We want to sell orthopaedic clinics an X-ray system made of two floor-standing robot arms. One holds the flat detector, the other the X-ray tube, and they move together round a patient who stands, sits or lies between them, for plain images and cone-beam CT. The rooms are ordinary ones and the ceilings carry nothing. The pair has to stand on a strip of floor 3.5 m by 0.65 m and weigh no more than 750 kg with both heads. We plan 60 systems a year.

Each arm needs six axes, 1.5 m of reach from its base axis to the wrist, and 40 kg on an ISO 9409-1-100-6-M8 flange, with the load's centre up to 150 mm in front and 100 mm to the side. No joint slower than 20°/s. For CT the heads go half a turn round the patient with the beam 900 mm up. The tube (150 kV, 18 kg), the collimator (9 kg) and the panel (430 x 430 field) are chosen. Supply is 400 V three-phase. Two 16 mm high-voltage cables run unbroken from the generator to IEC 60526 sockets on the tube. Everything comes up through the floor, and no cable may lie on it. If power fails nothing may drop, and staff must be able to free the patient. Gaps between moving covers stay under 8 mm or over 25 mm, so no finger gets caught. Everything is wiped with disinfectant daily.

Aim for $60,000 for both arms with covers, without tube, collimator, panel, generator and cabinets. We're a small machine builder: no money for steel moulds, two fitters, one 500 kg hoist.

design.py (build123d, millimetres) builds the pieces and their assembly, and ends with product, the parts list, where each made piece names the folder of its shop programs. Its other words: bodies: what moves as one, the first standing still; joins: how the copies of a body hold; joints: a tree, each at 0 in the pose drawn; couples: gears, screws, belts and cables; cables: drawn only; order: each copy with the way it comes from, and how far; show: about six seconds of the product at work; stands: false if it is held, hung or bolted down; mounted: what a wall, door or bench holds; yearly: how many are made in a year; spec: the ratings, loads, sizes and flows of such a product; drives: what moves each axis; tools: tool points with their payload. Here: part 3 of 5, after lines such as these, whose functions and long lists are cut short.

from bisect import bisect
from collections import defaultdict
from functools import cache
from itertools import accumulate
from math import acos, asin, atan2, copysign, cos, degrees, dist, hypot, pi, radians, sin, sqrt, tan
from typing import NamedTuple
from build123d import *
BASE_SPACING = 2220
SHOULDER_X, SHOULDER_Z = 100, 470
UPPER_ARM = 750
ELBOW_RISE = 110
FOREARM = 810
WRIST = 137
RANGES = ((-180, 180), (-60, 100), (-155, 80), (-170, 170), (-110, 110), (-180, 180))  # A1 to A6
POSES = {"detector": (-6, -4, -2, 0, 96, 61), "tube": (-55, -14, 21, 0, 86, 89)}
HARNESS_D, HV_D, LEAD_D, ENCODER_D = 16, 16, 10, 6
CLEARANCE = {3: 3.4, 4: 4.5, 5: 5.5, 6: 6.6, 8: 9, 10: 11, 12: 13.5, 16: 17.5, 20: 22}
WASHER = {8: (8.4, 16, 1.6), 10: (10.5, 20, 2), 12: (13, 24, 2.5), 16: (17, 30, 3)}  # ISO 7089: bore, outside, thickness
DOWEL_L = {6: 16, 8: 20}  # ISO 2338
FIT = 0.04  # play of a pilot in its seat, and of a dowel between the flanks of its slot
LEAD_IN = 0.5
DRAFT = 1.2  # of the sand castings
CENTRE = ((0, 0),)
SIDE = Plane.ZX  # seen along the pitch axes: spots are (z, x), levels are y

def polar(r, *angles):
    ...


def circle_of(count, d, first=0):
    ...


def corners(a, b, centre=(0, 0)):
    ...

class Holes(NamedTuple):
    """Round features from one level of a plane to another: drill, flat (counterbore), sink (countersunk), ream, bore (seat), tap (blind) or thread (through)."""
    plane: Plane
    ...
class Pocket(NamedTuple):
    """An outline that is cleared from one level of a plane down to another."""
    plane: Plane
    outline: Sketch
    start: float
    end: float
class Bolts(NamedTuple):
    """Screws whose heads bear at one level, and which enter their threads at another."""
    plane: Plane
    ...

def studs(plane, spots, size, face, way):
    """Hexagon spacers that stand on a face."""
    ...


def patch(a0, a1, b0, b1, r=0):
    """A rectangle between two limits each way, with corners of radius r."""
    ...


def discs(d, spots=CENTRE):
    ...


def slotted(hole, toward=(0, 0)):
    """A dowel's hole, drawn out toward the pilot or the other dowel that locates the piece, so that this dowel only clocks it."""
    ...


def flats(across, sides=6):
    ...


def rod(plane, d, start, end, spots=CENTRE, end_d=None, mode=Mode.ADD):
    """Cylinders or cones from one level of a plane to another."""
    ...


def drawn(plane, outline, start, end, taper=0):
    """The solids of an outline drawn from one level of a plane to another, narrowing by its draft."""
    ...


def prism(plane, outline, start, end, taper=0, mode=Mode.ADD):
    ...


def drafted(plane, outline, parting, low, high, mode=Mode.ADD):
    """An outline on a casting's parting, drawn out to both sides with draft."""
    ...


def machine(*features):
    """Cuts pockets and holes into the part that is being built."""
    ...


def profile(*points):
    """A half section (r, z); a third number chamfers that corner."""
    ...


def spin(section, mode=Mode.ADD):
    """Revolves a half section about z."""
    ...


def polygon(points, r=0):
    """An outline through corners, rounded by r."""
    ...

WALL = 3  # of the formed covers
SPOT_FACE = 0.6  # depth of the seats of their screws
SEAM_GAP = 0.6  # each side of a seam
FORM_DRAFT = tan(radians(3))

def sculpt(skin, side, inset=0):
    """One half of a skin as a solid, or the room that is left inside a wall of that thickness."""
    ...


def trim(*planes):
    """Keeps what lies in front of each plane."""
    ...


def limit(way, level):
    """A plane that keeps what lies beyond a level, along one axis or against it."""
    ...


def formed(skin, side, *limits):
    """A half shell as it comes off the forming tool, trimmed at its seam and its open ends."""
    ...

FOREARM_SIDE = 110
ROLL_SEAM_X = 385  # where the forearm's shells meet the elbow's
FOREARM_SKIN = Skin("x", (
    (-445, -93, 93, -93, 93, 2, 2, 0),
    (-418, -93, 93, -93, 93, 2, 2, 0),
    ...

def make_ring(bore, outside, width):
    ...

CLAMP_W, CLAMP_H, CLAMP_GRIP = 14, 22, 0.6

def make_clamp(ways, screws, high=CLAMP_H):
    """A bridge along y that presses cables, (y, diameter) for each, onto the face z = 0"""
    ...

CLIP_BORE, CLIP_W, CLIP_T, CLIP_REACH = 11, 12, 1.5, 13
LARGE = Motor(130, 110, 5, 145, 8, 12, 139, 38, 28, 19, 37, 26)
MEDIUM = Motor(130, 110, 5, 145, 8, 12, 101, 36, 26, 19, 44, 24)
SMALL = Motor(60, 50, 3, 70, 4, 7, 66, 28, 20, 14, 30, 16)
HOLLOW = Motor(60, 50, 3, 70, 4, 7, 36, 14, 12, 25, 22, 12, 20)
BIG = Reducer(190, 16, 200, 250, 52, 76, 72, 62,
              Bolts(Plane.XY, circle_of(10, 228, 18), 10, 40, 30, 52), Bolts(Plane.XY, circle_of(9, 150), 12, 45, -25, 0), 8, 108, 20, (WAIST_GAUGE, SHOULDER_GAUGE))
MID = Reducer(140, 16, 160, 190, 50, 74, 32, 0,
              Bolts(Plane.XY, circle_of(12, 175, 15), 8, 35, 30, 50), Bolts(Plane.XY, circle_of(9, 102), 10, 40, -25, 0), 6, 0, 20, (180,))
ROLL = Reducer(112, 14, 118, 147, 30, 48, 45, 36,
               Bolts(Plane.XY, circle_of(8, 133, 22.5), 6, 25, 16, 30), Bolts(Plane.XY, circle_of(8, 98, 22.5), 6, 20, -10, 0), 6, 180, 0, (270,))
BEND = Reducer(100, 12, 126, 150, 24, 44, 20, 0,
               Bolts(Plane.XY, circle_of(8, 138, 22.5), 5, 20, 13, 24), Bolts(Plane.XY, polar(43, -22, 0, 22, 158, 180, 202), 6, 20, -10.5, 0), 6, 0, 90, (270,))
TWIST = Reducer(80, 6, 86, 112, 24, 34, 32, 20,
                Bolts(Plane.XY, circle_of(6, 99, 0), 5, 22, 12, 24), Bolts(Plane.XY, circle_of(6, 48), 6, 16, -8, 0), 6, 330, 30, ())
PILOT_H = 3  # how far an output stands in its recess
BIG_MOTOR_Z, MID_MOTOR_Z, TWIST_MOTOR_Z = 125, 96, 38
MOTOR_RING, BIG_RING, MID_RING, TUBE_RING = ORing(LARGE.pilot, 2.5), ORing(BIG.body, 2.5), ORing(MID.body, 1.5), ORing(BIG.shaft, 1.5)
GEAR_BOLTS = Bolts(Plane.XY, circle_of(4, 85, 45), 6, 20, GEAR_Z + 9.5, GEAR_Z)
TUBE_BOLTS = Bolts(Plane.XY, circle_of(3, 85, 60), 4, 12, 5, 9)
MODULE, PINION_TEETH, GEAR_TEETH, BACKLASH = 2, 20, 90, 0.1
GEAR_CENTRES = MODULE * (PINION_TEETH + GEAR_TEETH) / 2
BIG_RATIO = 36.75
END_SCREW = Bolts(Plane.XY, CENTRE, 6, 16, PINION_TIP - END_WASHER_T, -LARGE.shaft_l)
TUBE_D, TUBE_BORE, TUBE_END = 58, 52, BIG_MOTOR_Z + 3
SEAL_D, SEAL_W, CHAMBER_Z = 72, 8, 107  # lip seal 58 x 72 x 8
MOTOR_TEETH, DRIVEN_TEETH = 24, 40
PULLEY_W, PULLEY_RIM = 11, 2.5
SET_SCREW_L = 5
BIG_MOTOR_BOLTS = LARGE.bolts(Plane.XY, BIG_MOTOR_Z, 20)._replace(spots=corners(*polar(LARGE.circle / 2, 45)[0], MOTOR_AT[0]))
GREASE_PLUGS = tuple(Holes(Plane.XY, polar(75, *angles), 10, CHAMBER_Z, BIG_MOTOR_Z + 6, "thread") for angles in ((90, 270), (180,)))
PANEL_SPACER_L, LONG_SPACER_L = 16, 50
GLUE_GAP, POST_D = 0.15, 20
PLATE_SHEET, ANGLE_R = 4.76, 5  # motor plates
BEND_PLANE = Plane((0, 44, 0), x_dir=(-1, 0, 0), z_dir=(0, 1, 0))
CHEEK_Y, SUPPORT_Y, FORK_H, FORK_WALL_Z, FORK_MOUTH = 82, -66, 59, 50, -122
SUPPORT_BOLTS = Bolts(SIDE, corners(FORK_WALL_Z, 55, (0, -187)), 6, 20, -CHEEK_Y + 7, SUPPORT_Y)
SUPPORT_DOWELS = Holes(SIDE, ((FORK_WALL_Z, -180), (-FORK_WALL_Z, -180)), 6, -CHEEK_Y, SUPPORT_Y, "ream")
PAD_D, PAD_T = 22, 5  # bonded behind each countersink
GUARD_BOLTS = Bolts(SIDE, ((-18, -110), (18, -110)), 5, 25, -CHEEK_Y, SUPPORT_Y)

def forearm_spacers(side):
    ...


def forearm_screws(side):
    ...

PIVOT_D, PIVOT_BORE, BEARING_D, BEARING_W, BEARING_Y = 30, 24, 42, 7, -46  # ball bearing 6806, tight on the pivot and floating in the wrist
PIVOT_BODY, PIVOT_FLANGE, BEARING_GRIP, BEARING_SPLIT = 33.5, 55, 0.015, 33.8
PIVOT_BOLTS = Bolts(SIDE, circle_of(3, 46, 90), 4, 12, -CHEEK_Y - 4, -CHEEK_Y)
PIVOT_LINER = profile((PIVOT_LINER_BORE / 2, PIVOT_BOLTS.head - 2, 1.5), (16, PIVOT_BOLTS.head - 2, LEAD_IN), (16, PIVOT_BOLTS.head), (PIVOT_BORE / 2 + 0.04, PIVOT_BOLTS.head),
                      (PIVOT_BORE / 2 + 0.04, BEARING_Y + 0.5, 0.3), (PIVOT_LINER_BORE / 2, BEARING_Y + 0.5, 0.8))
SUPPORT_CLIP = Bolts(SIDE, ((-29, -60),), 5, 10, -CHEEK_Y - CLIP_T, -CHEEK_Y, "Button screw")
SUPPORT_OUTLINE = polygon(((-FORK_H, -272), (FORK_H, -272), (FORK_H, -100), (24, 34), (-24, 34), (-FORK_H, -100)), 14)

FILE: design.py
SUPPORT_CUTS = (
    Pocket(SIDE, patch(-32, 32, -228, -124, 12), -CHEEK_Y - 1, SUPPORT_Y + 1),
    Holes(SIDE, CENTRE, PIVOT_BODY, -CHEEK_Y, SUPPORT_Y, "bore"), PIVOT_BOLTS.tapped(),
    SUPPORT_BOLTS.sunk(-CHEEK_Y), SUPPORT_BOLTS.clear(), SUPPORT_DOWELS._replace(spots=SUPPORT_DOWELS.spots[:1]), forearm_spacers(-1).tapped(), GUARD_BOLTS.clear(), SUPPORT_CLIP.tapped(),
    slotted(SUPPORT_DOWELS._replace(spots=SUPPORT_DOWELS.spots[1:], end=SUPPORT_Y + 1), SUPPORT_DOWELS.spots[0]),
)


def make_support_arm():
    with BuildPart() as arm:
        prism(SIDE, SUPPORT_OUTLINE, -CHEEK_Y, SUPPORT_Y)
        machine(*SUPPORT_CUTS)
    return arm.part


def pivot_section(stock=0):
    seat = PIVOT_D + BEARING_GRIP + stock
    return profile((PIVOT_BORE / 2, PIVOT_BOLTS.head, 2), (PIVOT_FLANGE / 2, PIVOT_BOLTS.head, LEAD_IN), (PIVOT_FLANGE / 2, -CHEEK_Y, LEAD_IN), (PIVOT_BODY / 2 - FIT / 2, -CHEEK_Y),
                   (PIVOT_BODY / 2 - FIT / 2, BEARING_Y - BEARING_W, 0.3), (seat / 2, BEARING_Y - BEARING_W), (seat / 2, BEARING_Y, LEAD_IN + stock / 2), (PIVOT_BORE / 2, BEARING_Y, 1))


def make_pivot():
    with BuildPart() as pivot:
        spin(pivot_section())
        machine(PIVOT_BOLTS.on(Plane.XY).clear())
    return pivot.part


def make_pivot_liner():
    """Keeps the leads off the pivot's steel."""
    with BuildPart() as liner:
        spin(PIVOT_LINER)
    return liner.part


FOREARM_END = ((1, 0, 0), ROLL_SEAM_X + 1 - FOREARM)
WRIST_SLOT_X, WRIST_SLOT_W = -130, 66
GUARD_FACE = ((100, -133), (58, -116), (14, -91))  # 25 or more from wrist and flange at both ends of A5
STRIP_X, STRIP_Z, STRIP_W = (-378, -140), 84, 10


def forearm_cuts(side):
    return Pocket(SIDE, patch(-130, 130, WRIST_SLOT_X, 140, 10), -side, side * WRIST_SLOT_W), forearm_screws(side).clear(side * (FOREARM_SIDE - WALL - 1))._replace(kind="sink")


def make_forearm_shell(side):
    with BuildPart() as shell:
        add(formed(FOREARM_SKIN, side, FOREARM_END))
        machine(*forearm_cuts(side))
    return shell.part


def make_screw_pad():
    return make_ring(CLEARANCE[4], PAD_D, PAD_T)

def make_seam_strip():
    """A tongue that is bonded under the left shell's edge and laps under the right one's, with a gutter below the seam"""
    lands = [drawn(Plane.XY, patch(*STRIP_X, side, side * STRIP_W), STRIP_Z, 110)[0] & sculpt(FOREARM_SKIN, side, WALL + GLUE_GAP) for side in (1, -1)]
    with BuildPart() as strip:
        prism(Plane.XY, patch(*STRIP_X, -STRIP_W, STRIP_W), STRIP_Z, STRIP_Z + WALL)
        add(lands)
    return strip.part


def make_wrist_guard():
    """A V-shaped wall that shuts the forearm behind the wrist's slot, with a wing at each corner"""
    face = GUARD_FACE + tuple((-z, x) for z, x in reversed(GUARD_FACE))
    wide, crown, crown_r = WRIST_SLOT_W + WALL, 91, 300
    with BuildPart() as guard:
        prism(SIDE, polygon(face + tuple((z, x - 3.5) for z, x in reversed(face))), -wide, wide)
        prism(SIDE, polygon(((14, -93), (30, -102), (26, -118), (-26, -118), (-30, -102), (-14, -93))), SUPPORT_Y, SUPPORT_Y + 16)
        for way in (1, -1):
            prism(SIDE, patch(-crown, crown, WRIST_SLOT_X, -70) - discs(2 * COWL_R + 4), way * WRIST_SLOT_W, way * wide)
        for start, end in ((SUPPORT_Y, -wide), (COWL_W + 1.5, wide)):
            prism(SIDE, patch(-FORK_H - 2, FORK_H + 2, -200, 0), start, end, mode=Mode.SUBTRACT)
        for way in (1, -1):
            rod(Plane.YZ, 2 * crown_r, -200, 0, ((0, way * (crown - crown_r)),), mode=Mode.INTERSECT)
        rod(SIDE, 6, SUPPORT_Y, SUPPORT_Y + 12, GUARD_BOLTS.spots, mode=Mode.SUBTRACT)
    return guard.part


# ---------------------------------------------------------------- wrist, with the flange pointing down
FLANGE_T = 30
TWIST_PLANE = Plane.XY.offset(FLANGE_T - WRIST)
YOKE_Y, YOKE_FLOOR = -58, -66
COWL_R, COWL_W, COWL_WALL = 88, 62, 3
COWL_SCREWS = Bolts(SIDE, ((-40, -15), (-40, 15)), 4, 12, -COWL_W, YOKE_Y, "Button screw")
WRIST_CLIP_R, WRIST_CLIP_ANGLE = 42, 45  # the clip that holds the outer end of the A6 leads' spiral
WRIST_CLIP_POST = studs(SIDE, polar(WRIST_CLIP_R, WRIST_CLIP_ANGLE), 5, 33, 1)
WRIST_CLIP = Bolts(SIDE, WRIST_CLIP_POST.spots, 5, 10, WRIST_CLIP_POST.face - LONG_SPACER_L - CLIP_T, WRIST_CLIP_POST.face - LONG_SPACER_L, "Button screw")


def wrist_casting():
    """A yoke round the A6 motor, parted across its middle"""
    foot, face = TWIST_PLANE.origin.Z + TWIST.seat - 4, BEND_PLANE.origin.Y + PILOT_H + 4
    with BuildPart() as floor:
        drafted(Plane.YZ, patch(-80, face + 2, foot, YOKE_FLOOR, 3), 0, -60, 60)
        rod(Plane.XY, 116, foot, YOKE_FLOOR, mode=Mode.INTERSECT)
    with BuildPart() as driven:
        drafted(Plane.YZ, patch(31, face, foot, 70, 3), 0, -60, 60)
        prism(SIDE, discs(112) + patch(foot - 5, 0, -42, 42, 4), 0, 60, mode=Mode.INTERSECT)
    with BuildPart() as casting:
        drafted(Plane.YZ, patch(YOKE_Y - 3.5, -44, foot, 40, 3), 0, -30, 30)
        prism(SIDE, discs(58) + patch(foot - 5, 0, -28, 28, 4), -70, 0, mode=Mode.INTERSECT)
        add([floor.part, driven.part])
    return casting.part


WRIST_CUTS = (
    Pocket(TWIST_PLANE, discs(150), TWIST.seat - 5, TWIST.seat),
    Holes(TWIST_PLANE, CENTRE, TWIST.body, TWIST.seat, YOKE_FLOOR + 1 - TWIST_PLANE.origin.Z, "bore"), TWIST.case_bolts.on(TWIST_PLANE).tapped(), slotted(TWIST.case_dowel(TWIST_PLANE)),
    Pocket(BEND_PLANE, discs(BEND.flange + 30), BEND.nose + 3, PILOT_H + 4), slotted(BEND.output_dowel(BEND_PLANE)), BEND.gauge(BEND_PLANE, PILOT_H + 4, -2),
    Holes(SIDE, ((YOKE_FLOOR - 8, 0),), TWIST.pin, YOKE_Y, YOKE_Y + 8, "ream"),  # a gauge with two pins lines this up with the hole in the flange's rim
    Pocket(BEND_PLANE, discs(120), PILOT_H + 4, PILOT_H), Holes(BEND_PLANE, CENTRE, BEND.output, PILOT_H, 0, "bore"),
    Holes(BEND_PLANE, BEND.output_bolts.spots, CLEARANCE[6], 0, BEND.output_bolts.head), BEND.output_bolts.on(BEND_PLANE).sunk(-14),
    Pocket(SIDE, patch(-100, 45, -45, 45, 10), YOKE_Y - 4, YOKE_Y),
    Holes(SIDE, CENTRE, BEARING_D + 0.02, YOKE_Y, BEARING_Y + 0.5, "bore"), Holes(SIDE, CENTRE, BEARING_D - 4, BEARING_Y + 0.5, -43, "flat"), COWL_SCREWS.tapped(-43),
    WRIST_CLIP_POST.sunk(30), Holes(SIDE, WRIST_CLIP_POST.spots, 5, BEND_PLANE.origin.Y, WRIST_CLIP_POST.face - 2, "thread"),
)


def make_wrist_body():
    with BuildPart() as body:
        add(wrist_casting())
        machine(*WRIST_CUTS)
    return body.part


def make_wrist_cowl():
    """The drum over the A6 motor and its leads; two lips close it against the wrist's floor."""
    foot = YOKE_FLOOR + 1
    with BuildPart() as cowl:
        rod(SIDE, 2 * COWL_R, -COWL_W, COWL_W)
        prism(SIDE, (discs(2 * (COWL_R - COWL_WALL)) & patch(foot + COWL_WALL, 100, -100, 100)) + patch(-100, 0, -46, 46), YOKE_Y, COWL_W, mode=Mode.SUBTRACT)
        trim(limit((0, 0, 1), foot))
        rod(SIDE, BEARING_D + 5, -COWL_W, YOKE_Y, mode=Mode.SUBTRACT)
        machine(COWL_SCREWS.clear())
    return cowl.part


# ISO 9409-1-100-6-M8: pilot 63, six M8 on a circle of 100, pin 8
FLANGE_D, FLANGE_PILOT, LEAD_HOLE = 125, 63, 22
HEAD_SPOTS, HEAD_PIN = circle_of(6, 100), ((0, 50),)
FLANGE_SECTION = profile((0, FLANGE_T - 8), (FLANGE_PILOT / 2, FLANGE_T - 8), (FLANGE_PILOT / 2, 0, LEAD_IN), (FLANGE_D / 2, 0, 1), (FLANGE_D / 2, FLANGE_T + PILOT_H, 1),
                         (TWIST.output / 2, FLANGE_T + PILOT_H, LEAD_IN), (TWIST.output / 2, FLANGE_T), (0, FLANGE_T))
FLANGE_HOLES = (Holes(Plane.XY, HEAD_SPOTS, 8, 0, 18, "tap"), Holes(Plane.XY, HEAD_PIN, 8, 0, FLANGE_T + PILOT_H, "ream"),
                TWIST.output_bolts.on(Plane.XY.offset(FLANGE_T)).clear(), slotted(TWIST.output_dowel(Plane.XY.offset(FLANGE_T))),
                Holes(Plane.XY, CENTRE, LEAD_HOLE, FLANGE_T - 8, FLANGE_T))
FLANGE_GAUGE = Holes(SIDE, ((FLANGE_T / 2, 0),), TWIST.pin, -FLANGE_D / 2, 8 - FLANGE_D / 2, "ream")


def make_tool_flange():
    with BuildPart() as flange:
        spin(FLANGE_SECTION)
        machine(*FLANGE_HOLES, FLANGE_GAUGE)
    return flange.part


# ---------------------------------------------------------------- both heads hang from the flange's face at z = 0; the beam runs along +x
SPIGOT_H = 3.5
HEAD_DOWEL = Holes(Plane.XY, HEAD_PIN, 8, 0, -9, "ream")


def spigot_cut(half_x, half_y):
    """Clears the top of a head's carrier round its pilot."""
    return Pocket(Plane.XY, patch(-half_x, half_x, -half_y, half_y, 10) - discs(FLANGE_PILOT - FIT), SPIGOT_H, 0)


# ---------------------------------------------------------------- detector
CASE_NEAR, CASE_FAR, CASE_TOP, CASE_H, CASE_R = -254, 446, -72, 548, 22
CASE_BACK, CASE_FRONT, CASE_WALL, PANEL_T = -35, 38, 6, 3.04
CASE_FOOT, FIELD_Z = CASE_TOP - CASE_H, CASE_TOP - CASE_H / 2
FIELD, FACE_SIZE, FACE_T = 430, 450, 2
NECK_X, NECK_W, NECK_H, NECK_FLARE, NECK_TOE = 38, 62, 70, 60, 190
NECK_BOLTS = Bolts(Plane.XY, tuple(p for p in HEAD_SPOTS if abs(p[1]) > 1), 8, 35, -20, 0)
CASE_BOLTS = Bolts(Plane.XY, corners(12, 70, (-6, 0)), 8, 25, -NECK_H - 13, -NECK_H)
NECK_SEAM_Y, EYE_D, EYE_T = -14, 28, 2.5
NECK_SCREW = Bolts(Plane.YZ, ((-30, -28),), 5, 12, CASE_BACK - PANEL_T, CASE_BACK, "Button screw")
EYE_SCREW = Bolts(Plane.YZ, ((NECK_SEAM_Y + 6, -77),), 5, 14, CASE_BACK - PANEL_T - EYE_T, CASE_BACK)  # its washer holds both covers where their seams meet
NECK_HOLES = (NECK_BOLTS.clear(), NECK_BOLTS.sunk(-NECK_H), CASE_BOLTS.tapped(), HEAD_DOWEL, NECK_SCREW.tapped(), Holes(Plane.XY, CENTRE, LEAD_HOLE, SPIGOT_H, -NECK_H))
NECK_SPIGOT = spigot_cut(60, 90)


def neck_outline():
    """A short round flare on the near side, and a long slope on the far one."""
    with BuildSketch() as outline:
        add(polygon(((-NECK_W - NECK_FLARE, SPIGOT_H), (-NECK_W - NECK_FLARE, -NECK_H), (NECK_TOE, -NECK_H), (NECK_TOE, 4 - NECK_H), (NECK_W, -38), (NECK_W, SPIGOT_H))))
        fillet(outline.vertices().sort_by_distance((NECK_W, -38))[0], 32)
        add(patch(-NECK_W, -300, 4 - NECK_H, 100, NECK_FLARE), mode=Mode.SUBTRACT)
    return outline.sketch


def make_detector_neck():
    with BuildPart() as neck:
        prism(Plane.YZ, neck_outline(), CASE_BACK, NECK_X)
        machine(NECK_SPIGOT, *NECK_HOLES)
    return neck.part


PANEL_SPOTS = tuple((y, FIELD_Z + k * (CASE_H / 2 - 15)) for y in (CASE_NEAR + 14, CASE_FAR - 14) for k in (-1, 0, 1))
REAR_SCREWS = Bolts(Plane.YZ, PANEL_SPOTS, 5, 12, CASE_BACK - PANEL_T, CASE_BACK, "Button screw")
MODULE_X, MODULE_T, MODULE_SIZE = 20, 15, 460  # flat panel 460 x 460 x 15
MODULE_BOLTS = Bolts(Plane.YZ, corners(180, 240, (0, FIELD_Z)), 5, 14, MODULE_X - 6, MODULE_X)
POD_AT, POD_W, POD_H, POD_DEPTH = (282, FIELD_Z), 116, 204, 42  # the raised box on the rear
POD_VENT_Y, POD_VENTS = 44, (59, 20, -72)
INTERFACE = (80, 140, 86, 156)
INTERFACE_BOLTS = Bolts(Plane.YZ, ((POD_AT[0], POD_AT[1] - 78), (POD_AT[0], POD_AT[1] + 78)), 4, 12, MODULE_X - 4, MODULE_X)
POD_SCREWS = Bolts(Plane.YZ, corners(POD_W / 2 - 9, POD_H / 2 - 9, POD_AT), 5, 10, CASE_BACK, CASE_BACK - PANEL_T, "Button screw")
TOP_THREAD = Holes(Plane.XY, ((-14, CASE_NEAR + 60),), 8, CASE_TOP, CASE_TOP - CASE_WALL - 3, "thread")  # for accessories, blanked by a set screw
WELL_AT, WELL_D, WELL_DEPTH = (320, CASE_TOP - 48), 52, 16


def case_casting():
    """A tray that opens to the rear, with bosses for panel, module and neck, parted at its floor."""
    rim, floor, wall = CASE_BACK - 2, CASE_FRONT - CASE_WALL, CASE_WALL + 1
    with BuildPart() as room:
        prism(Plane.YZ, patch(CASE_NEAR + wall, CASE_FAR - wall, CASE_FOOT + wall, CASE_TOP - wall, CASE_R - wall), rim, floor, DRAFT)
        fillet(room.faces().sort_by(Axis.X)[-1].edges(), 4)
        prism(Plane.YZ, patch(-95, 95, CASE_BOLTS.head - 3.5, CASE_TOP + 10, 8), floor, rim, DRAFT, Mode.SUBTRACT)
        for y, z in PANEL_SPOTS:
            below, above = (30 if way * (z - FIELD_Z) > 1 else 9.5 for way in (-1, 1))
            prism(Plane.YZ, patch(y - copysign(9.5, y), y + copysign(30, y), z - below, z + above, 8), floor, rim, DRAFT, Mode.SUBTRACT)
        rod(Plane.YZ, 18, floor, MODULE_X - 2, MODULE_BOLTS.spots + INTERFACE_BOLTS.spots, 16, Mode.SUBTRACT)
    with BuildPart() as casting:
        drafted(Plane.YZ, patch(CASE_NEAR, CASE_FAR, CASE_FOOT, CASE_TOP, CASE_R), floor, rim, CASE_FRONT)
        fillet(casting.faces().sort_by(Axis.X)[-1].edges(), CASE_WALL - 1)
        prism(Plane.YZ, patch(-126, NECK_TOE + 4, CASE_TOP - 5, -NECK_H + 3.5, 2), floor, rim, DRAFT)
        add(room.part, mode=Mode.SUBTRACT)
        prism(Plane.YZ, patch(4 - FIELD / 2, FIELD / 2 - 4, FIELD_Z - FIELD / 2 + 4, FIELD_Z + FIELD / 2 - 4, 10), CASE_FRONT, floor, DRAFT, Mode.SUBTRACT)
    return casting.part


CASE_CUTS = (
    Pocket(Plane.YZ, patch(CASE_NEAR - 20, CASE_FAR + 20, CASE_FOOT - 20, CASE_TOP + 30, 10), CASE_BACK - 2, CASE_BACK), REAR_SCREWS.tapped(), EYE_SCREW.tapped(),
    Pocket(Plane.YZ, patch(-145, NECK_TOE + 23, -NECK_H, -NECK_H + 30, 10), CASE_BACK, CASE_FRONT - 5),
    Pocket(Plane.YZ, patch(-92, 92, CASE_BOLTS.head - 30, CASE_BOLTS.head, 10), CASE_BACK, 16),
    Holes(Plane.YZ, MODULE_BOLTS.spots + INTERFACE_BOLTS.spots, 19, MODULE_X - 2, MODULE_X, "flat"), MODULE_BOLTS.tapped(), INTERFACE_BOLTS.tapped(),
    Pocket(Plane.YZ, patch(-FACE_SIZE / 2 - 0.3, FACE_SIZE / 2 + 0.3, FIELD_Z - FACE_SIZE / 2 - 0.3, FIELD_Z + FACE_SIZE / 2 + 0.3, 12), CASE_FRONT + 1, CASE_FRONT - FACE_T),
    Pocket(Plane.YZ, patch(-FIELD / 2, FIELD / 2, FIELD_Z - FIELD / 2, FIELD_Z + FIELD / 2, 12), CASE_FRONT - FACE_T, CASE_FRONT - CASE_WALL - 1),
)
CASE_HOLES = (Holes(Plane.XY, CASE_BOLTS.spots, CLEARANCE[8], -NECK_H, CASE_BOLTS.head), Holes(Plane.XY, CENTRE, LEAD_HOLE, -NECK_H, CASE_BOLTS.head), TOP_THREAD)


def make_detector_case():
    with BuildPart() as case:
        add(case_casting())
        machine(*CASE_CUTS, *CASE_HOLES)
    return case.part


def neck_face(y0, y1, foot):
    """The part of the neck's rear that a cover takes, carried down to a foot."""
    return (neck_outline() + patch(y0, y1, foot, 1 - NECK_H)) & patch(y0, y1, foot, -2)


def make_neck_cover():
    outline = neck_face(8 - NECK_W - NECK_FLARE, NECK_SEAM_Y - SEAM_GAP, CASE_TOP - 2 + 2 * SEAM_GAP)
    with BuildPart() as cover:
        prism(Plane.YZ, outline, CASE_BACK, CASE_BACK - PANEL_T)
        machine(NECK_SCREW.clear())
    return cover.part


def make_rear_panel():
    tongue = neck_face(NECK_SEAM_Y + SEAM_GAP, NECK_TOE, CASE_TOP - 10)
    with BuildPart() as panel:
        with BuildSketch(Plane.YZ.offset(CASE_BACK)):
            add(patch(CASE_NEAR + 2, CASE_FAR - 2, CASE_FOOT + 2, CASE_TOP - 2, CASE_R - 2))
            add(tongue)
            add(discs(CLEARANCE[5], REAR_SCREWS.spots + POD_SCREWS.spots + EYE_SCREW.spots), mode=Mode.SUBTRACT)
            with Locations(POD_AT):
                RectangleRounded(INTERFACE[0] + 4, INTERFACE[1] + 4, 5, mode=Mode.SUBTRACT)
            add(discs(WELL_D + 0.2, (WELL_AT,)), mode=Mode.SUBTRACT)
        extrude(amount=-PANEL_T)
    return panel.part


def make_raised_box():
    foot, (y, z) = CASE_BACK - PANEL_T, POD_AT
    with BuildPart() as box:
        prism(Plane.YZ, patch(y - POD_W / 2, y + POD_W / 2, z - POD_H / 2, z + POD_H / 2, 12), foot, foot - POD_DEPTH, 4)
        chamfer(box.faces().sort_by(Axis.X)[0].edges(), 4)
        with BuildPart(mode=Mode.SUBTRACT):
            prism(Plane.YZ, patch(y - POD_W / 2 + WALL, y + POD_W / 2 - WALL, z - POD_H / 2 + WALL, z + POD_H / 2 - WALL, 9), foot, foot - POD_DEPTH + 4, 4)
            rod(Plane.YZ, 13, foot, foot - POD_DEPTH, POD_SCREWS.spots, mode=Mode.SUBTRACT)
        rod(Plane.YZ, 6, foot, foot - 10, POD_SCREWS.spots, mode=Mode.SUBTRACT)
        prism(Plane.YZ, discs(4, [(y + POD_VENT_Y, z + up) for up in POD_VENTS]) + patch(y + POD_VENT_Y - 3, y + POD_VENT_Y + 3, z - 22, z + 2, 2),
              foot - POD_DEPTH, foot - POD_DEPTH + 5, mode=Mode.SUBTRACT)
    return box.part


# z = 0 is the panel's outer face
WELL = profile((8.25, -WELL_DEPTH), (WELL_D / 2 - 2, -WELL_DEPTH), (WELL_D / 2 - 2, 1.5, LEAD_IN), (WELL_D / 2 + 2.5, 1.5, LEAD_IN), (WELL_D / 2 + 2.5, 0),
               (WELL_D / 2, 0), (WELL_D / 2, -WELL_DEPTH - 4, LEAD_IN), (8.25, -WELL_DEPTH - 4))


def make_button_well():
    with BuildPart() as well:
        spin(WELL)
    return well.part


def make_stop_button():
    with BuildPart() as button:
        spin(profile((0, -30), (7, -30), (7, -13), (8, -13), (8, 0), (11, 0), (11, 3), (5, 3), (5, 7), (13, 7), (13, 14, 3), (0, 14)))
    return button.part


def make_detector_module():
    with BuildPart() as module:
        half = MODULE_SIZE / 2
        prism(Plane.YZ, patch(-half, half, FIELD_Z - half, FIELD_Z + half, 8), MODULE_X - MODULE_T, MODULE_X)
        for y, z in MODULE_BOLTS.spots:
            prism(Plane.YZ, patch(y - 12, y + 12, z - 14, z + 14, 4), MODULE_BOLTS.head, MODULE_X)
        machine(MODULE_BOLTS.clear())
    return module.part


def make_carbon_face():
    with BuildPart() as face:
        prism(Plane.YZ, patch(-FACE_SIZE / 2, FACE_SIZE / 2, FIELD_Z - FACE_SIZE / 2, FIELD_Z + FACE_SIZE / 2, 12), CASE_FRONT - FACE_T, CASE_FRONT)
    return face.part


# ---------------------------------------------------------------- tube head
FOCUS_Z = -145
XRAY_D, XRAY_END_D, XRAY_END, PORT_X = 150, 124, 205, 94  # the tube's housing
CRADLE_NECK, CRADLE_Z, SADDLE_Y, SADDLE_T = -18, -36, 80, 24
CRADLE_BOLTS = Bolts(Plane.XY, HEAD_SPOTS, 8, 50, CRADLE_Z, 0)
SADDLE_BOLTS = Bolts(Plane.XY, corners(42, SADDLE_Y), 8, 20, CRADLE_Z + 9, CRADLE_Z)
STRAP_BOLTS = Bolts(Plane.XY, ((-86, 0), (86, 0)), 8, 35, FOCUS_Z - 20, FOCUS_Z + 1)  # tightened to 10 N m only, as all their pull goes round the tube's housing
CRADLE_OUTLINE = patch(-62, 62, -SADDLE_Y - 14, SADDLE_Y + 14, 12)
TUBE_DOWELS = Holes(Plane.XY, ((0, -SADDLE_Y), (0, SADDLE_Y)), 8, CRADLE_NECK, CRADLE_Z, "ream")  # through cradle and saddles into a hole and a slot of the tube, to fix the beam
TUBE_TOP = FOCUS_Z + XRAY_D / 2
CRADLE_CUTS = (spigot_cut(85, 115), Pocket(Plane.XY, patch(-85, 85, -115, 115, 10) - patch(-62, 62, -60, 60, 12), 0, CRADLE_NECK), HEAD_DOWEL,
               Holes(Plane.XY, HEAD_SPOTS, CLEARANCE[8], 0, CRADLE_Z), SADDLE_BOLTS.sunk(CRADLE_NECK), SADDLE_BOLTS.clear(), TUBE_DOWELS)


def make_cradle():
    with BuildPart() as cradle:
        prism(Plane.XY, CRADLE_OUTLINE, CRADLE_Z, SPIGOT_H)
        machine(*CRADLE_CUTS)
    return cradle.part


# The rear faces of the saddles carry the bracket of the high-voltage clamp, and a spacer for each half of the cover
SADDLE_X, SADDLE_SHOULDER, COVER_SPACER_L = 95.5, FOCUS_Z + 75, 25
SHELF_BOLTS = Bolts(Plane.YZ, ((-SADDLE_Y, FOCUS_Z + 46), (SADDLE_Y, FOCUS_Z + 46)), 6, 16, -SADDLE_X - PLATE_SHEET, -SADDLE_X)


def cover_spacer(side):
    return studs(Plane.YZ, ((side * SADDLE_Y, FOCUS_Z + 66),), 4, -SADDLE_X, 1)


def cover_screw(side):
    face = -SADDLE_X - COVER_SPACER_L
    return Bolts(Plane.YZ, cover_spacer(side).spots, 4, 8, face - WALL + SPOT_FACE, face, "Button screw")


def saddle_outline():
    half = ((CRADLE_Z, 58), (SADDLE_SHOULDER, SADDLE_X), (FOCUS_Z + 1, SADDLE_X))
    return polygon(half + tuple((z, -x) for z, x in reversed(half)), 2)


def strap_outline():
    with BuildSketch() as outline:
        add(discs(XRAY_D + 14, ((FOCUS_Z, 0),)) & patch(FOCUS_Z - 100, FOCUS_Z - 1, -96, 96))
        add(patch(STRAP_BOLTS.head, FOCUS_Z - 1, -96, 96, 2))
        fillet([v for v in outline.vertices() if abs(v.X - STRAP_BOLTS.head) < 0.01 and abs(v.Y) < 90], 10)
    return outline.sketch


TUBE_SEAT = Pocket(SIDE, discs(XRAY_D, ((FOCUS_Z, 0),)), SADDLE_T / 2, -SADDLE_T / 2)
SADDLE_HOLES = (SADDLE_BOLTS._replace(spots=((-42, 0), (42, 0))).tapped(), STRAP_BOLTS.tapped(), Holes(Plane.XY, CENTRE, TUBE_DOWELS.d, CRADLE_Z, TUBE_TOP - 1, "ream"),
                cover_spacer(0).tapped(), SHELF_BOLTS._replace(spots=((0, SHELF_BOLTS.spots[0][1]),)).tapped())
STRAP_HOLES = (STRAP_BOLTS.clear(FOCUS_Z - 1), STRAP_BOLTS.sunk(FOCUS_Z - 36))


def make_saddle():
    with BuildPart() as saddle:
        prism(SIDE, saddle_outline(), -SADDLE_T / 2, SADDLE_T / 2)
        machine(TUBE_SEAT, *SADDLE_HOLES)
    return saddle.part


def make_strap():
    with BuildPart() as strap:
        prism(SIDE, strap_outline(), -SADDLE_T / 2, SADDLE_T / 2)
        machine(TUBE_SEAT, *STRAP_HOLES)
    return strap.part


HEAD_W, HEAD_H, HEAD_REAR, HEAD_SEAM, HEAD_FRONT = 118, 137, -128, 110, 268
PORT_BOLTS = Bolts(Plane.YZ, corners(30, 96, (0, FOCUS_Z + 10)), 6, 20, PORT_X - 10, PORT_X)
# 75 kV receptacles to IEC 60526: an insulating well 40 across and 132 deep, behind the thread of the plug's ring nut
HV_PORT_Y, HV_PORT_RISE, HV_PORT_X, HV_SEAT_X, HORN_D = 34, 66, -98, -84, 66
HV_PORTS = tuple((way * HV_PORT_Y, FOCUS_Z + HV_PORT_RISE) for way in (-1, 1))
HV_WELL_D, HV_WELL_L, HV_FLANGE_D, HV_FLANGE_T, HV_THREAD, HV_BOOT_D, HV_BOOT_L = 40, 132, 46, 4, 56, 26, 56
VENTS = (-64, -48, -32, 38)
TERMINAL_X, TERMINAL_W, TERMINAL_Z = (-62, 62), 64, FOCUS_Z - HEAD_H - 12
GLAND_AT, TERMINAL_GLANDS = (140, 80), ((50, 50), (24, 50), (-46, 50))  # M16 x 1.5
INLET_X, INLET_Y = -84, 15  # the glands of the stator's and the collimator's cable
INLETS = tuple((way * INLET_Y, FOCUS_Z) for way in (-1, 1))
# A spigot on each end of the tube's housing centres that half of the cover. The cap bottoms on it, metal on metal, and three screws go through its rim
CAP_D, CAP_BORE, CAP_DEPTH, CAP_Y, CAP_PLAY = 136, 116, 12, XRAY_END + WALL - SPOT_FACE, 0.2
CAP_SCREWS = tuple(Bolts(Plane((0, 0, 5.6), x_dir=(0, 0, 1), z_dir=(*way, 0)), CENTRE, 4, 20, CAP_D / 2, (CAP_BORE - CAP_PLAY) / 2, "Sunk screw") for way in polar(1, 60, 180, 300))
CAP_SEATS = tuple(Plane((0, way * CAP_Y, FOCUS_Z), x_dir=(0, 0, 1), z_dir=(0, way, 0)) for way in (1, -1))
CAP_THREADS = tuple(screw.on(Plane(seat.location * screw.plane.location)).tapped() for seat in CAP_SEATS for screw in CAP_SCREWS)


def make_xray_tube():
    """Housing with its beam port, two high-voltage horns, the terminal box and its inlets, and a spigot for each end cap"""
    axis = ((FOCUS_Z, 0),)
    with BuildPart() as tube:
        rod(SIDE, XRAY_D, -108, 108, axis)
        for way in (1, -1):
            rod(SIDE, XRAY_D, way * 108, way * 135, axis, XRAY_END_D)
            rod(SIDE, XRAY_END_D, way * 135, way * XRAY_END, axis)
            rod(SIDE, CAP_BORE - CAP_PLAY, way * XRAY_END, way * (CAP_Y + CAP_DEPTH), axis)
            chamfer(tube.faces().sort_by(Axis.Y)[-1 if way > 0 else 0].edges(), 1)
        rod(Plane.YZ, 96, 0, PORT_X, ((0, FOCUS_Z),))
        prism(Plane.YZ, patch(-46, 46, FOCUS_Z - 96, FOCUS_Z + 116, 8), PORT_X - 10, PORT_X)
        rod(Plane.YZ, 40, PORT_X, PORT_X - 16, ((0, FOCUS_Z),), mode=Mode.SUBTRACT)
        rod(Plane.YZ, HORN_D, HV_PORT_X, HV_SEAT_X + HV_WELL_L + 10, HV_PORTS)
        rod(Plane.YZ, HV_THREAD, HV_PORT_X, HV_SEAT_X, HV_PORTS, mode=Mode.SUBTRACT)
        rod(Plane.YZ, HV_WELL_D, HV_SEAT_X, HV_SEAT_X + HV_WELL_L, HV_PORTS, mode=Mode.SUBTRACT)
        prism(Plane.XY, patch(-40, 40, -20, 20, 6), FOCUS_Z, TERMINAL_Z + 40)
        prism(Plane.XY, patch(*TERMINAL_X, -TERMINAL_W, TERMINAL_W, 6), TERMINAL_Z + 40, TERMINAL_Z)
        rod(Plane.XY, 16, TERMINAL_Z, TERMINAL_Z + 10, TERMINAL_GLANDS, mode=Mode.SUBTRACT)
        prism(Plane.YZ, patch(-2 * INLET_Y, 2 * INLET_Y, FOCUS_Z - 15, FOCUS_Z + 15, 6), -XRAY_D / 2 + 5, INLET_X)
        rod(Plane.YZ, 16, INLET_X, INLET_X + 10, INLETS, mode=Mode.SUBTRACT)
        hole, other = (TUBE_DOWELS._replace(spots=(spot,), end=TUBE_TOP - 9) for spot in TUBE_DOWELS.spots)
        machine(PORT_BOLTS.clear(), hole, slotted(other, *hole.spots), *CAP_THREADS)
    return tube.part


def make_hv_plug():
    """The moulded end of a high-voltage cable, greased into its well; its flange bears on z = 0."""
    r, boot = HV_WELL_D / 2 - 0.2, HV_BOOT_D / 2
    with BuildPart() as plug:
        spin(profile((0, 2 - HV_WELL_L), (r - 1, 2 - HV_WELL_L, 2), (r, 0), (HV_FLANGE_D / 2, 0), (HV_FLANGE_D / 2, HV_FLANGE_T), (boot, HV_FLANGE_T),
                     (boot, HV_BOOT_L - 14), (HV_D / 2 + 1, HV_BOOT_L), (0, HV_BOOT_L)))
    return plug.part


def make_hv_ring_nut():
    """Split, so that it goes on after the plug has been drawn through the arm; it presses on the plug's flange at z = 0."""
    with BuildPart() as nut:
        spin(profile((HV_BOOT_D / 2 + 2, 0), (HV_THREAD / 2, 0, 1), (HV_THREAD / 2, 13), (32, 13), (32, 21, 1), (HV_BOOT_D / 2 + 2, 21)))
    return nut.part


# Both high-voltage cables are clamped to a shelf behind their plugs' boots, so that the loop's weight and pull go into the saddles
HV_CLAMP_X, HV_CLAMP_Y, HV_REST_Z, SHELF_Z = -152, (-52, 0, 52), FOCUS_Z + HV_PORT_RISE - HV_D / 2, FOCUS_Z + 25
SHELF_W, SHELF_BAR_X, SHELF_EAR_W, SHELF_TOP = 61, (-119, -107), 22, FOCUS_Z + 57
HV_CLAMP_BOLTS = Bolts(Plane.XY, tuple((HV_CLAMP_X, y) for y in HV_CLAMP_Y), 5, 60, HV_REST_Z + CLAMP_H, SHELF_Z)
SHELF_THREADS = HV_CLAMP_BOLTS.tapped(SHELF_Z - PLATE_SHEET)


def shelf_outline(ears):
    """A tongue through the cover, a bar inside it, and two ears that run on to x = ears."""
    rear, front = SHELF_BAR_X
    inner, outer = SADDLE_Y - SHELF_EAR_W / 2, SADDLE_Y + SHELF_EAR_W / 2
    half = ((HV_CLAMP_X - 10, SHELF_W), (rear - 12, SADDLE_Y), (rear, SADDLE_Y), (rear, outer), (ears, outer), (ears, inner), (front, inner))
    return polygon(half + tuple((x, -y) for x, y in reversed(half)), 1.5)


def make_hv_shelf():
    foot = SHELF_Z - PLATE_SHEET
    with BuildPart() as shelf:
        with BuildSketch(Plane.XZ):
            with BuildLine():
                FilletPolyline((HV_CLAMP_X - 20, foot), (-SADDLE_X, foot), (-SADDLE_X, SHELF_TOP), radius=ANGLE_R + PLATE_SHEET)
                offset(amount=PLATE_SHEET, side=Side.LEFT)
            make_face()
        extrude(amount=HEAD_W, both=True)
        prism(Plane.XY, shelf_outline(0), foot, SHELF_TOP, mode=Mode.INTERSECT)
        fillet(shelf.edges().filter_by(Axis.X).group_by(Axis.Z)[-1], 1.5)
        machine(SHELF_BOLTS.clear(), SHELF_THREADS)
    return shelf.part


def make_hv_rest():
    return make_clamp((), HV_CLAMP_Y, HV_REST_Z - SHELF_Z)


def make_hv_clamp():
    return make_clamp([(y, HV_D) for y, _ in HV_PORTS], HV_CLAMP_Y)


def make_gland():
    with BuildPart() as gland:
        spin(profile((LEAD_D / 2, -8), (8, -8), (8, 0), (7.6, 0), (7.6, 5.5), (10.5, 5.5), (10.5, 25, 3), (LEAD_D / 2, 25)))
        prism(Plane.XY, flats(19) - discs(LEAD_D), 0, 3.5)
    return gland.part


def head_form(side, inset=0, seam=SEAM_GAP):
    """Half of the tube's cover: a box with a round rear, and a cone over the tube's end."""
    grow = (SEAM_GAP - seam) * FORM_DRAFT - inset
    top, foot, rear, front = FOCUS_Z + HEAD_H + grow, FOCUS_Z - HEAD_H - grow, HEAD_REAR - grow, HEAD_SEAM + 60
    wide, narrow = (r - inset * tan(radians(37.5)) for r in (96, 72))
    with BuildPart() as form:
        prism(SIDE, patch(foot, top, rear, front, 64 + grow), side * seam, side * (HEAD_W - inset), 3)
        fillet(form.faces().sort_by(Axis.Y)[-1 if side > 0 else 0].edges(), 16 - inset)
        rod(SIDE, 2 * wide, side * (HEAD_W - inset), side * (XRAY_END + WALL - inset), ((FOCUS_Z, 0),), 2 * narrow)
        circles = form.edges().filter_by(GeomType.CIRCLE)
        fillet(circles.filter_by(lambda e: abs(e.radius - wide) < 0.01), 6 + inset)
        fillet(form.faces().sort_by(Axis.Y)[-1 if side > 0 else 0].edges(), 6 - inset)
    return form.part


def head_blank(side):
    with BuildPart() as blank:
        add(head_form(side))
        add(head_form(side, WALL, -2), mode=Mode.SUBTRACT)
        trim(limit((-1, 0, 0), HEAD_SEAM))
    return blank.part


def head_cuts(side):
    """Notches for cradle, terminal box, cables and their bracket, the holes for spigot and screw, and vents low and high in the rear"""
    screw = cover_screw(side)
    return (Pocket(SIDE, patch(-30, 10, -76, 65, 8), -side, side * 62),
            Pocket(SIDE, patch(FOCUS_Z - HEAD_H - 20, FOCUS_Z - HEAD_H + 20, TERMINAL_X[0] - 2, TERMINAL_X[1] + 2, 8), -side, side * (TERMINAL_W + 2)),
            Pocket(SIDE, discs(CAP_D + 16, ((FOCUS_Z, 0),)), side * (CAP_Y + 2), side * CAP_Y),
            Pocket(SIDE, discs(CAP_BORE + 0.6, ((FOCUS_Z, 0),)), side * CAP_Y, side * (XRAY_END - 1)), screw.clear(screw.face + 1), screw.sunk(screw.head - 2),
            *(Pocket(Plane.YZ, patch(side * near, side * far, FOCUS_Z + z - half, FOCUS_Z + z + half, half - 0.5), HEAD_REAR - 1, HEAD_REAR + 10)
              for near, far, z, half in ((-20, HV_PORT_Y + 15, HV_PORT_RISE, 15), (-15, INLET_Y + 10, 0, 10), (-20, 84, SHELF_Z - PLATE_SHEET / 2 - FOCUS_Z, 4),
                                         *((14, 84, z, 4) for z in VENTS))))


def make_tube_cover(side):
    with BuildPart() as cover:
        add(head_blank(side))
        machine(*head_cuts(side))
    return cover.part


CAP_T, CAP_DOME_R, CAP_EDGE_R = 24, 330, 8
CAP_HOLLOW = ((0, 19), (30, 19), (CAP_BORE / 2 - 5, 16), (CAP_BORE / 2 - 5, CAP_DEPTH), (CAP_BORE / 2, CAP_DEPTH), (CAP_BORE / 2, LEAD_IN), (CAP_BORE / 2 + LEAD_IN, 0))


def cap_section():
    """A low, hollow dome with a round shoulder."""
    shoulder = CAP_T - CAP_DOME_R + sqrt(CAP_DOME_R ** 2 - (CAP_D / 2) ** 2)
    with BuildSketch() as section:
        with BuildLine():
            Polyline((0, CAP_T), *CAP_HOLLOW, (CAP_D / 2 - LEAD_IN, 0), (CAP_D / 2, LEAD_IN), (CAP_D / 2, shoulder))
            RadiusArc((0, CAP_T), (CAP_D / 2, shoulder), CAP_DOME_R)
        make_face()
        fillet(section.vertices().group_by(Axis.X)[-1].sort_by(Axis.Y)[-1], CAP_EDGE_R)
    return section.sketch


CAP_HOLES = tuple(screw.clear(screw.face - 1)._replace(kind="sink") for screw in CAP_SCREWS)


def make_end_cap():
    with BuildPart() as cap:
        revolve(Plane.XZ * cap_section(), Axis.Z)
        machine(*CAP_HOLES)
    return cap.part


SLEEVE_T, SLEEVE_R, SLEEVE_X, FRONT_T = 1.9, 4, HEAD_SEAM + 2, 3.04
SLEEVE_SCREWS = tuple(Bolts(SIDE, ((FOCUS_Z + HEAD_H - 26, SLEEVE_X + 24),), 5, 10, way * HEAD_W, way * (HEAD_W - SLEEVE_T), "Button screw") for way in (1, -1))
RAIL_Y, RAIL_W, RAIL_T, WINDOW = 96, 34, 12, 124
RAIL_BOLTS = Bolts(Plane.YZ, corners(RAIL_Y + 4, 100, (0, FOCUS_Z)), 5, 20, HEAD_FRONT + RAIL_T - 6, HEAD_FRONT - FRONT_T)
GLAND_D, WINDOW_T, COLLIMATOR_H = 24, 2, HEAD_H - SLEEVE_T - 0.3
LAMP_BUTTONS, LAMP_BUTTON_HOLE, COLLIMATOR_TOP = ((235, 39), (235, -39)), 22, FOCUS_Z + COLLIMATOR_H
CHIN_X, CHIN_W, CHIN_H, CHIN_Z = (150, 262), 62, 36, FOCUS_Z - HEAD_H  # the low cover under the collimator
CHIN_BOLTS = Bolts(Plane.XY, ((206, 40), (206, -40)), 5, 16, CHIN_Z - 6, FOCUS_Z - COLLIMATOR_H)


def make_collimator():
    """With its shutters, lamp and mirror inside"""
    front = HEAD_FRONT - FRONT_T
    with BuildPart() as collimator:
        prism(Plane.YZ, patch(-56, 56, FOCUS_Z - 100, FOCUS_Z + 118, 8), PORT_X, SLEEVE_X + 5)
        prism(Plane.YZ, patch(SLEEVE_T - HEAD_W, HEAD_W - SLEEVE_T, FOCUS_Z - COLLIMATOR_H, FOCUS_Z + COLLIMATOR_H, 8), SLEEVE_X + 5, front)
        rod(Plane.XY, 16, FOCUS_Z - COLLIMATOR_H, FOCUS_Z - COLLIMATOR_H + 10, (GLAND_AT,), mode=Mode.SUBTRACT)
        prism(Plane.YZ, patch(-WINDOW / 2 - 8.2, WINDOW / 2 + 8.2, FOCUS_Z - WINDOW / 2 - 8.2, FOCUS_Z + WINDOW / 2 + 8.2, 2), front, front - WINDOW_T, mode=Mode.SUBTRACT)
        prism(Plane.YZ, patch(-WINDOW / 2, WINDOW / 2, FOCUS_Z - WINDOW / 2, FOCUS_Z + WINDOW / 2, 4), front - WINDOW_T, PORT_X + 20, 14, Mode.SUBTRACT)
        rod(Plane.XY, 16, COLLIMATOR_TOP, COLLIMATOR_TOP - 10, LAMP_BUTTONS, mode=Mode.SUBTRACT)
        machine(PORT_BOLTS.tapped(), RAIL_BOLTS.tapped(), CHIN_BOLTS.tapped(), *(screw.tapped() for screw in SLEEVE_SCREWS))
    return collimator.part


def make_lamp_button():
    with BuildPart() as button:
        spin(profile((0, -8), (8, -8, LEAD_IN), (8, 0), (10, 0), (10, 3), (13, 3), (13, 14, 2), (0, 14)))
    return button.part

def make_collimator_chin():
    (rear, front), foot = CHIN_X, CHIN_Z - CHIN_H
    with BuildPart() as chin:
        prism(Plane.XY, patch(rear, front, -CHIN_W, CHIN_W, 12), CHIN_Z, foot, 8)
        chamfer(chin.faces().sort_by(Axis.Z)[0].edges(), 2)
        with BuildPart(mode=Mode.SUBTRACT):
            prism(Plane.XY, patch(rear + WALL, front - WALL, WALL - CHIN_W, CHIN_W - WALL, 9), CHIN_Z, foot + WALL, 8)
            rod(Plane.XY, 17, CHIN_Z, foot, CHIN_BOLTS.spots, mode=Mode.SUBTRACT)
        machine(CHIN_BOLTS.sunk(foot), CHIN_BOLTS.clear())
    return chin.part


def make_sleeve(side):
    """Half of the collimator's housing, a channel with two bends."""
    with BuildPart() as sleeve:
        with BuildSketch(Plane.YZ.offset(SLEEVE_X)):
            with Locations((0, FOCUS_Z)):
                RectangleRounded(2 * HEAD_W, 2 * HEAD_H, SLEEVE_R + SLEEVE_T)
                RectangleRounded(2 * (HEAD_W - SLEEVE_T), 2 * (HEAD_H - SLEEVE_T), SLEEVE_R, mode=Mode.SUBTRACT)
        extrude(amount=HEAD_FRONT - SLEEVE_X)
        trim(limit((0, side, 0), side * SEAM_GAP))
        machine(SLEEVE_SCREWS[side < 0].clear(), *(Holes(Plane.XY, (GLAND_AT,), GLAND_D, FOCUS_Z - HEAD_H, FOCUS_Z),) * (side > 0))
        machine(CHIN_BOLTS.clear(), Holes(Plane.XY, LAMP_BUTTONS, LAMP_BUTTON_HOLE, FOCUS_Z + HEAD_H, FOCUS_Z))
    return sleeve.part


def make_front_plate():
    with BuildPart() as plate:
        with BuildSketch(Plane.YZ.offset(HEAD_FRONT)):
            with Locations((0, FOCUS_Z)):
                RectangleRounded(2 * (HEAD_W - SLEEVE_T) - 1, 2 * (HEAD_H - SLEEVE_T) - 1, SLEEVE_R)
                RectangleRounded(WINDOW, WINDOW, 4, mode=Mode.SUBTRACT)
            add(discs(CLEARANCE[5], RAIL_BOLTS.spots), mode=Mode.SUBTRACT)
        extrude(amount=-FRONT_T)
    return plate.part


def make_window():
    with BuildPart() as window:
        with BuildSketch():
            RectangleRounded(WINDOW + 16, WINDOW + 16, 2)
        extrude(amount=WINDOW_T)
    return window.part


# The rail lies along its own y; filters slide in under its lip.
RAIL_SCREWS = Bolts(Plane.XY, ((4, -100), (4, 100)), 5, 20, RAIL_T - 6, 0)
RAIL_OUTLINE = patch(-RAIL_W / 2, RAIL_W / 2, -HEAD_H + 2, HEAD_H - 2, 3)
RAIL_GROOVE_W, RAIL_GROOVE_H = 10, 5
# A filter 176 square stands on a screw in the lower hole of each lip, and a ball plunger in the upper one snaps over its top edge
RAIL_CATCHES = Holes(Plane.XY, tuple((RAIL_GROOVE_W / 2 - RAIL_W / 2, y) for y in (-90, 90)), 4, RAIL_T, RAIL_GROOVE_H, "thread")
RAIL_CUTS = (Pocket(Plane.XY, patch(-RAIL_W, RAIL_GROOVE_W - RAIL_W / 2, -HEAD_H - 20, HEAD_H + 20, 7), 0, RAIL_GROOVE_H), RAIL_SCREWS.sunk(RAIL_T), RAIL_SCREWS.clear())
PLUNGER_L = 9


def make_ball_plunger():
    """Its body stands on z = 0, and the ball looks out below."""
    with BuildPart() as plunger:
        spin(profile((0, 0), (2, 0, 0.4), (2, PLUNGER_L), (0, PLUNGER_L)))
        with Locations((0, 0, 0.45)):
            Sphere(1.25)
        prism(Plane.XY, flats(2), PLUNGER_L, PLUNGER_L - 2, mode=Mode.SUBTRACT)
    return plunger.part


def make_rail():
    with BuildPart() as rail:
        prism(Plane.XY, RAIL_OUTLINE, 0, RAIL_T)
        machine(*RAIL_CUTS, RAIL_CATCHES)
    return rail.part


# ---------------------------------------------------------------- where each copy sits, and the order in which it goes in
places, bodies = defaultdict(list), defaultdict(list)
groups, joins, joints, couples, drives, tools, cables = [], [], [], [], [], [], []
AXIS_NAMES = ("A1 waist", "A2 shoulder", "A3 elbow", "A4 roll", "A5 bend", "A6 flange")
SPEEDS = (30, 25, 30, 45, 45, 60)
# Rated and peak N m: the lesser of the reducer's rating and the motor's torque through it, at 85% for cycloidal and 70% for strain wave gears.
# A2 gives 2000 up to 15 degrees a second, which is 450 mm/s at full reach; at top speed its reducer is rated 1720
# A1's drive is limited to 5 N m at the motor, to spare the plate at the upper arm's head
TORQUES = ((700, 700), (2000, 2940), (1040, 1960), (178, 433), (178, 398), (87, 229))
MOTOR_NAMES = {LARGE: "Large", MEDIUM: "Medium", SMALL: "Small", HOLLOW: "Hollow"}
REDUCER_NAMES = {BIG: "Big reducer", MID: "Elbow reducer", ROLL: "Roll reducer", BEND: "Bend reducer", TWIST: "Flange reducer"}
BACK, FRONT, RIGHT, LEFT, DOWN, UP = (-1, 0, 0), (1, 0, 0), (0, -1, 0), (0, 1, 0), (0, 0, -1), (0, 0, 1)
OUTWARD = "away from the middle of a pattern"
FLIP = Rot(180, 0, 0)
FACING = {"detector": Rot(0, 0, 0), "tube": Rot(0, 0, 180)}


class Link(NamedTuple):
    """A body, and a frame on it."""
    name: str
    frame: Location

    def at(self, where):
        return Link(self.name, self.frame * (where.location if isinstance(where, Plane) else where))

    def named(self, name):
        return Link(name, self.frame)

    def point(self, *xyz):
        return (self.frame * Pos(*xyz)).position

    def way(self, xyz):
        return self.point(*xyz) - self.frame.position

    def holds(self, piece):
        places[piece].append(self.frame)
        bodies[self.name].append(f"{piece}-{len(places[piece])}")
        return bodies[self.name][-1]

    def faces(self, plane, spot, level, way):
        """The frame at a spot, its z against the way in."""
        return self.at(plane).at(Pos(*spot, level) * (FLIP if way > 0 else Pos()))


class Bench:
    """A list of steps; with a name it is built aside, as a group."""

    def __init__(self, name=None):
        self.name, self.steps = name, []

    def step(self, copies, link=None, way=UP, travel=0, then=None):
        """Seen from its place, a copy leaves by one way, and then aside by another."""
        way_in = {"path": [link.way(way) * travel, link.way(then) * 250]} if then else {"from": link.way(way), "travel": travel} if travel else {}
        self.steps.append({"put": copies, **way_in})
        return copies[0]

    def put(self, link, piece, way=UP, travel=0, then=None):
        return self.step([link.holds(piece)], link, way, travel, then)

    def fit(self, group, link, way, travel, then=None):
        groups.append({"group": group.name, "steps": group.steps})
        self.step(["@" + group.name], link, way, travel, then)

    def screw(self, link, bolts, piece=None, singly=False, then=None, washers=False):
        """Screws between metal pieces get a removable thread locker; those that touch plastics go in dry."""
        seats = [link.faces(bolts.plane, spot, bolts.head, bolts.way) for spot in bolts.spots]
        names = [f"Washer M{bolts.size}"] * washers + [piece or f"{bolts.kind} M{bolts.size}x{bolts.length}"]
        for name, lift in zip(names, (0, WASHER[bolts.size][2] if washers else 0)):
            copies = [seat.at(Pos(0, 0, lift)).holds(name) for seat in seats]
            for batch, spot in zip([[copy] for copy in copies] if singly else [copies], bolts.spots):
                aside = Vector(spot).normalized() if then is OUTWARD else then
                self.step(batch, link.at(bolts.plane), (0, 0, -bolts.way), bolts.length + (10 if then is OUTWARD else 2), aside)

    def dowel(self, link, plane, spots, foot, piece, into, travel):
        pins = [link.at(plane).at(Pos(*spot, foot)).holds(piece) for spot in spots]
        self.step(pins, link.at(plane), UP if travel > 0 else DOWN, abs(travel))
        joins.extend([pin, into, "press"] for pin in pins)

    def pin(self, link, hole, into):
        """A dowel, pressed half its length into a reamed hole."""
        length = DOWEL_L[hole.d]
        self.dowel(link, hole.plane, hole.spots, hole.start - length / 2, f"Dowel {hole.d}x{length}", into, -hole.way * length)

    def inserts(self, seats, into):
        """Knurled inserts, which are melted in"""
        joins.extend([self.put(seat, "Insert M5", UP, 12), into, "press"] for seat in seats)

    def clip(self, link, screw, angle):
        """A clip round leads, whose loop lies at that angle from its screw."""
        self.put(link.at(screw.plane).at(Pos(*screw.spots[0], screw.face) * Rot(0, 0, angle) * FLIP), "Lead clip", UP, 50)
        self.screw(link, screw)

    def snap_on(self, cover, seat, travel):
        """A cover with a ball stud is pushed into a socket that is screwed into the casting."""
        joins.append([cover.put(seat, "Ball stud", UP, 12), self.put(seat, "Ball socket", DOWN, 18), "snap"])
        self.fit(cover, seat, DOWN, travel)


def links_of(arm):
    """Base, turret, upper arm, elbow, forearm, wrist and flange."""
    a1, a2, a3, a4, a5, a6 = POSES[arm]
    chain = [Link("floor", FACING[arm] * Pos(-BASE_SPACING / 2, 0, 0))]
    for name, step in (("turret", Rot(0, 0, a1)), ("upper arm", Pos(SHOULDER_X, 0, SHOULDER_Z) * Rot(0, a2, 0)), ("elbow", Pos(0, 0, UPPER_ARM) * Rot(0, a3, 0)),
                       ("forearm", Pos(FOREARM, 0, ELBOW_RISE) * Rot(a4, 0, 0)), ("wrist", Rot(0, a5 - 90, 0)), ("flange", Pos(0, 0, -WRIST) * Rot(0, 0, a6))):
        chain.append(chain[-1].at(step).named(f"{arm} {name}"))
    return chain


def hinge(name, on, moves, at, axis, **more):
    joints.append({"name": name, "type": "hinge", "on": on, "moves": moves, "at": at, "axis": axis, **more})


def reducer(bench, arm, axis, unit, housing, driven, ratio, sense):
    """Lays a reducer on the bench, its case on one link and its output on the other. Gives the link of its input."""
    name, joint = REDUCER_NAMES[unit], f"{arm} {AXIS_NAMES[axis]}"
    shaft = housing.named(f"{arm} A{axis + 1} input")
    case, output, inner = copies = [housing.holds(f"{name} case"), driven.holds(f"{name} output"), shaft.holds(f"{name} input")]
    bench.step(copies)
    bench.pin(driven, unit.output_dowel(Plane.XY, 1), output)
    bench.pin(housing, unit.case_dowel(Plane.XY, -1), case)
    low, high = (limit_ - POSES[arm][axis] for limit_ in RANGES[axis])
    parent, child = (driven, housing) if unit in (BIG, MID) and axis != 1 else (housing, driven)
    hinge(joint, parent.name, child.name, housing.point(0, 0, unit.seat / 2), housing.way((0, 0, sense)), range=[low, high])
    hinge(shaft.name, housing.name, shaft.name, housing.point(0, 0, unit.seat), housing.way(UP))
    couples.append({"follows": shaft.name, "drive": joint, "ratio": ratio, "between": [inner, case if child is housing else output], "unit": True})
    return shaft


def motor(bench, arm, axis, size, seat, shaft, travel=0):
    """Lays a servo motor on the bench, with its brake and its encoder."""
    name = MOTOR_NAMES[size] if axis else "Waist"  # A1 has the large motor with a weaker brake
    stator, rotor, *_ = copies = [seat.holds(f"{name} motor stator"), shaft.holds(f"{name} motor rotor"), seat.holds(f"{name} motor brake"), seat.holds(f"{name} motor encoder")]
    bench.step(copies, seat, UP, travel)
    rated, peak = TORQUES[axis]
    drives.append({"joint": f"{arm} {AXIS_NAMES[axis]}", "by": [stator, rotor], "rated": rated, "peak": peak, "speed": SPEEDS[axis], "brake": True})
    if not any(joint["moves"] == shaft.name for joint in joints):
        hinge(shaft.name, seat.name, shaft.name, seat.point(0, 0, size.flange), seat.way(UP))


def big_joint(bench, arm, axis, turret, housing, driven, plugs):
    """A1 or A2: seal, hollow reducer, centre gear and cable tube from one side, the motor with its pinion from the other."""
    joins.append([bench.put(housing.at(Pos(0, 0, CHAMBER_Z)), "Lip seal", DOWN, 80), turret, "press"])
    bench.put(housing.at(Pos(0, 0, BIG.seat + BIG_RING.depth / 2)), "Big reducer O-ring", DOWN, 10)
    unit = Bench(f"{arm} A{axis + 1} reducer")
    shaft = reducer(unit, arm, axis, BIG, housing, driven, BIG_RATIO * (-1 if axis == 0 else 1), 1)
    gear = unit.put(shaft, "Centre gear", UP, 20)
    unit.screw(shaft, GEAR_BOLTS)
    unit.put(driven.at(Pos(0, 0, TUBE_BOLTS.face + TUBE_RING.depth / 2)), "Cable tube O-ring", DOWN, 15)
    tube = unit.put(driven, "Cable tube", DOWN, 135)
    unit.screw(driven, TUBE_BOLTS)
    for level, way in ((TUBE_BOLTS.head, 1), (TUBE_END, -1)):
        joins.append([unit.put(driven.faces(Plane.XY, (0, 0), level, way), "Tube bush", UP, 15), tube, "press"])
    bench.fit(unit, housing, DOWN, 170)
    bench.screw(housing, BIG.case_bolts)
    drive = Bench(f"{arm} A{axis + 1} motor")
    axle = housing.at(Pos(GEAR_CENTRES, 0, BIG_MOTOR_Z))
    rotor = axle.at(Rot(0, 0, 180 / PINION_TEETH)).named(f"{arm} A{axis + 1} rotor")
    motor(drive, arm, axis, LARGE, axle.at(Rot(0, 0, plugs)), rotor)
    drive.put(axle.at(Pos(0, 0, -MOTOR_RING.depth / 2)), "Motor O-ring", DOWN, 45)
    pinion = drive.put(rotor, "Pinion", DOWN, 35)
    drive.put(rotor.at(Pos(0, 0, END_SCREW.head)), "End washer", DOWN, 10)
    drive.screw(rotor, END_SCREW)
    couples.append({"follows": rotor.name, "drive": shaft.name, "ratio": -GEAR_TEETH / PINION_TEETH, "between": [pinion, gear]})
    bench.fit(drive, housing, UP, 70, then=RIGHT if axis == 0 else None)
    bench.screw(housing, BIG_MOTOR_BOLTS, singly=True)
    for spot in GREASE_PLUGS[axis].spots:
        bench.put(housing.at(Pos(*spot, BIG_MOTOR_Z)), "Grease plug", UP, 20, Vector(spot).normalized() if axis == 0 else None)


def pulley(name, link, piece, teeth, bore):
    """A pulley with its set screws, built aside."""
    bench = Bench(name)
    wheel = bench.put(link, piece)
    for way in (1, -1):
        bench.put(link.faces(SIDE, (PULLEY_W / 2, 0), way * ((bore - 0.02) / 2 + SET_SCREW_L), -way), "Set screw M3x5", UP, 20)
    return bench, wheel


def belt_motor(arm, axis, seat, plate, holder, bolts, teeth_at):
    """The small motor of A4 or A5 on its slotted plate, with its pulley."""
    bench, rotor = Bench(f"{arm} A{axis + 1} motor"), seat.named(f"{arm} A{axis + 1} rotor")
    motor(bench, arm, axis, SMALL, seat, rotor)
    bench.step([holder.holds(plate)], seat, DOWN, 40)
    bench.screw(seat, bolts.on(Plane.XY))
    hub, wheel = pulley(f"{arm} A{axis + 1} motor pulley", rotor.at(Pos(0, 0, teeth_at) * FLIP), "Motor pulley", MOTOR_TEETH, SMALL.shaft)
    bench.fit(hub, seat, DOWN, 20)
    return bench, rotor, wheel


def shell_with_posts(name, link, piece, posts, side):
    """A shell with its posts bonded in: (piece, shift along z, spot, foot) for each."""
    bench = Bench(name)
    shell = bench.put(link, piece)
    for post, shift, spot, foot in posts:
        copy = bench.put(link.at(Pos(0, 0, shift)), post, (0, -side, 0), 200)
        joins.append([copy, shell, "glue"])
        bench.inserts([link.faces(SIDE, spot, foot, side)], copy)
    return bench, shell
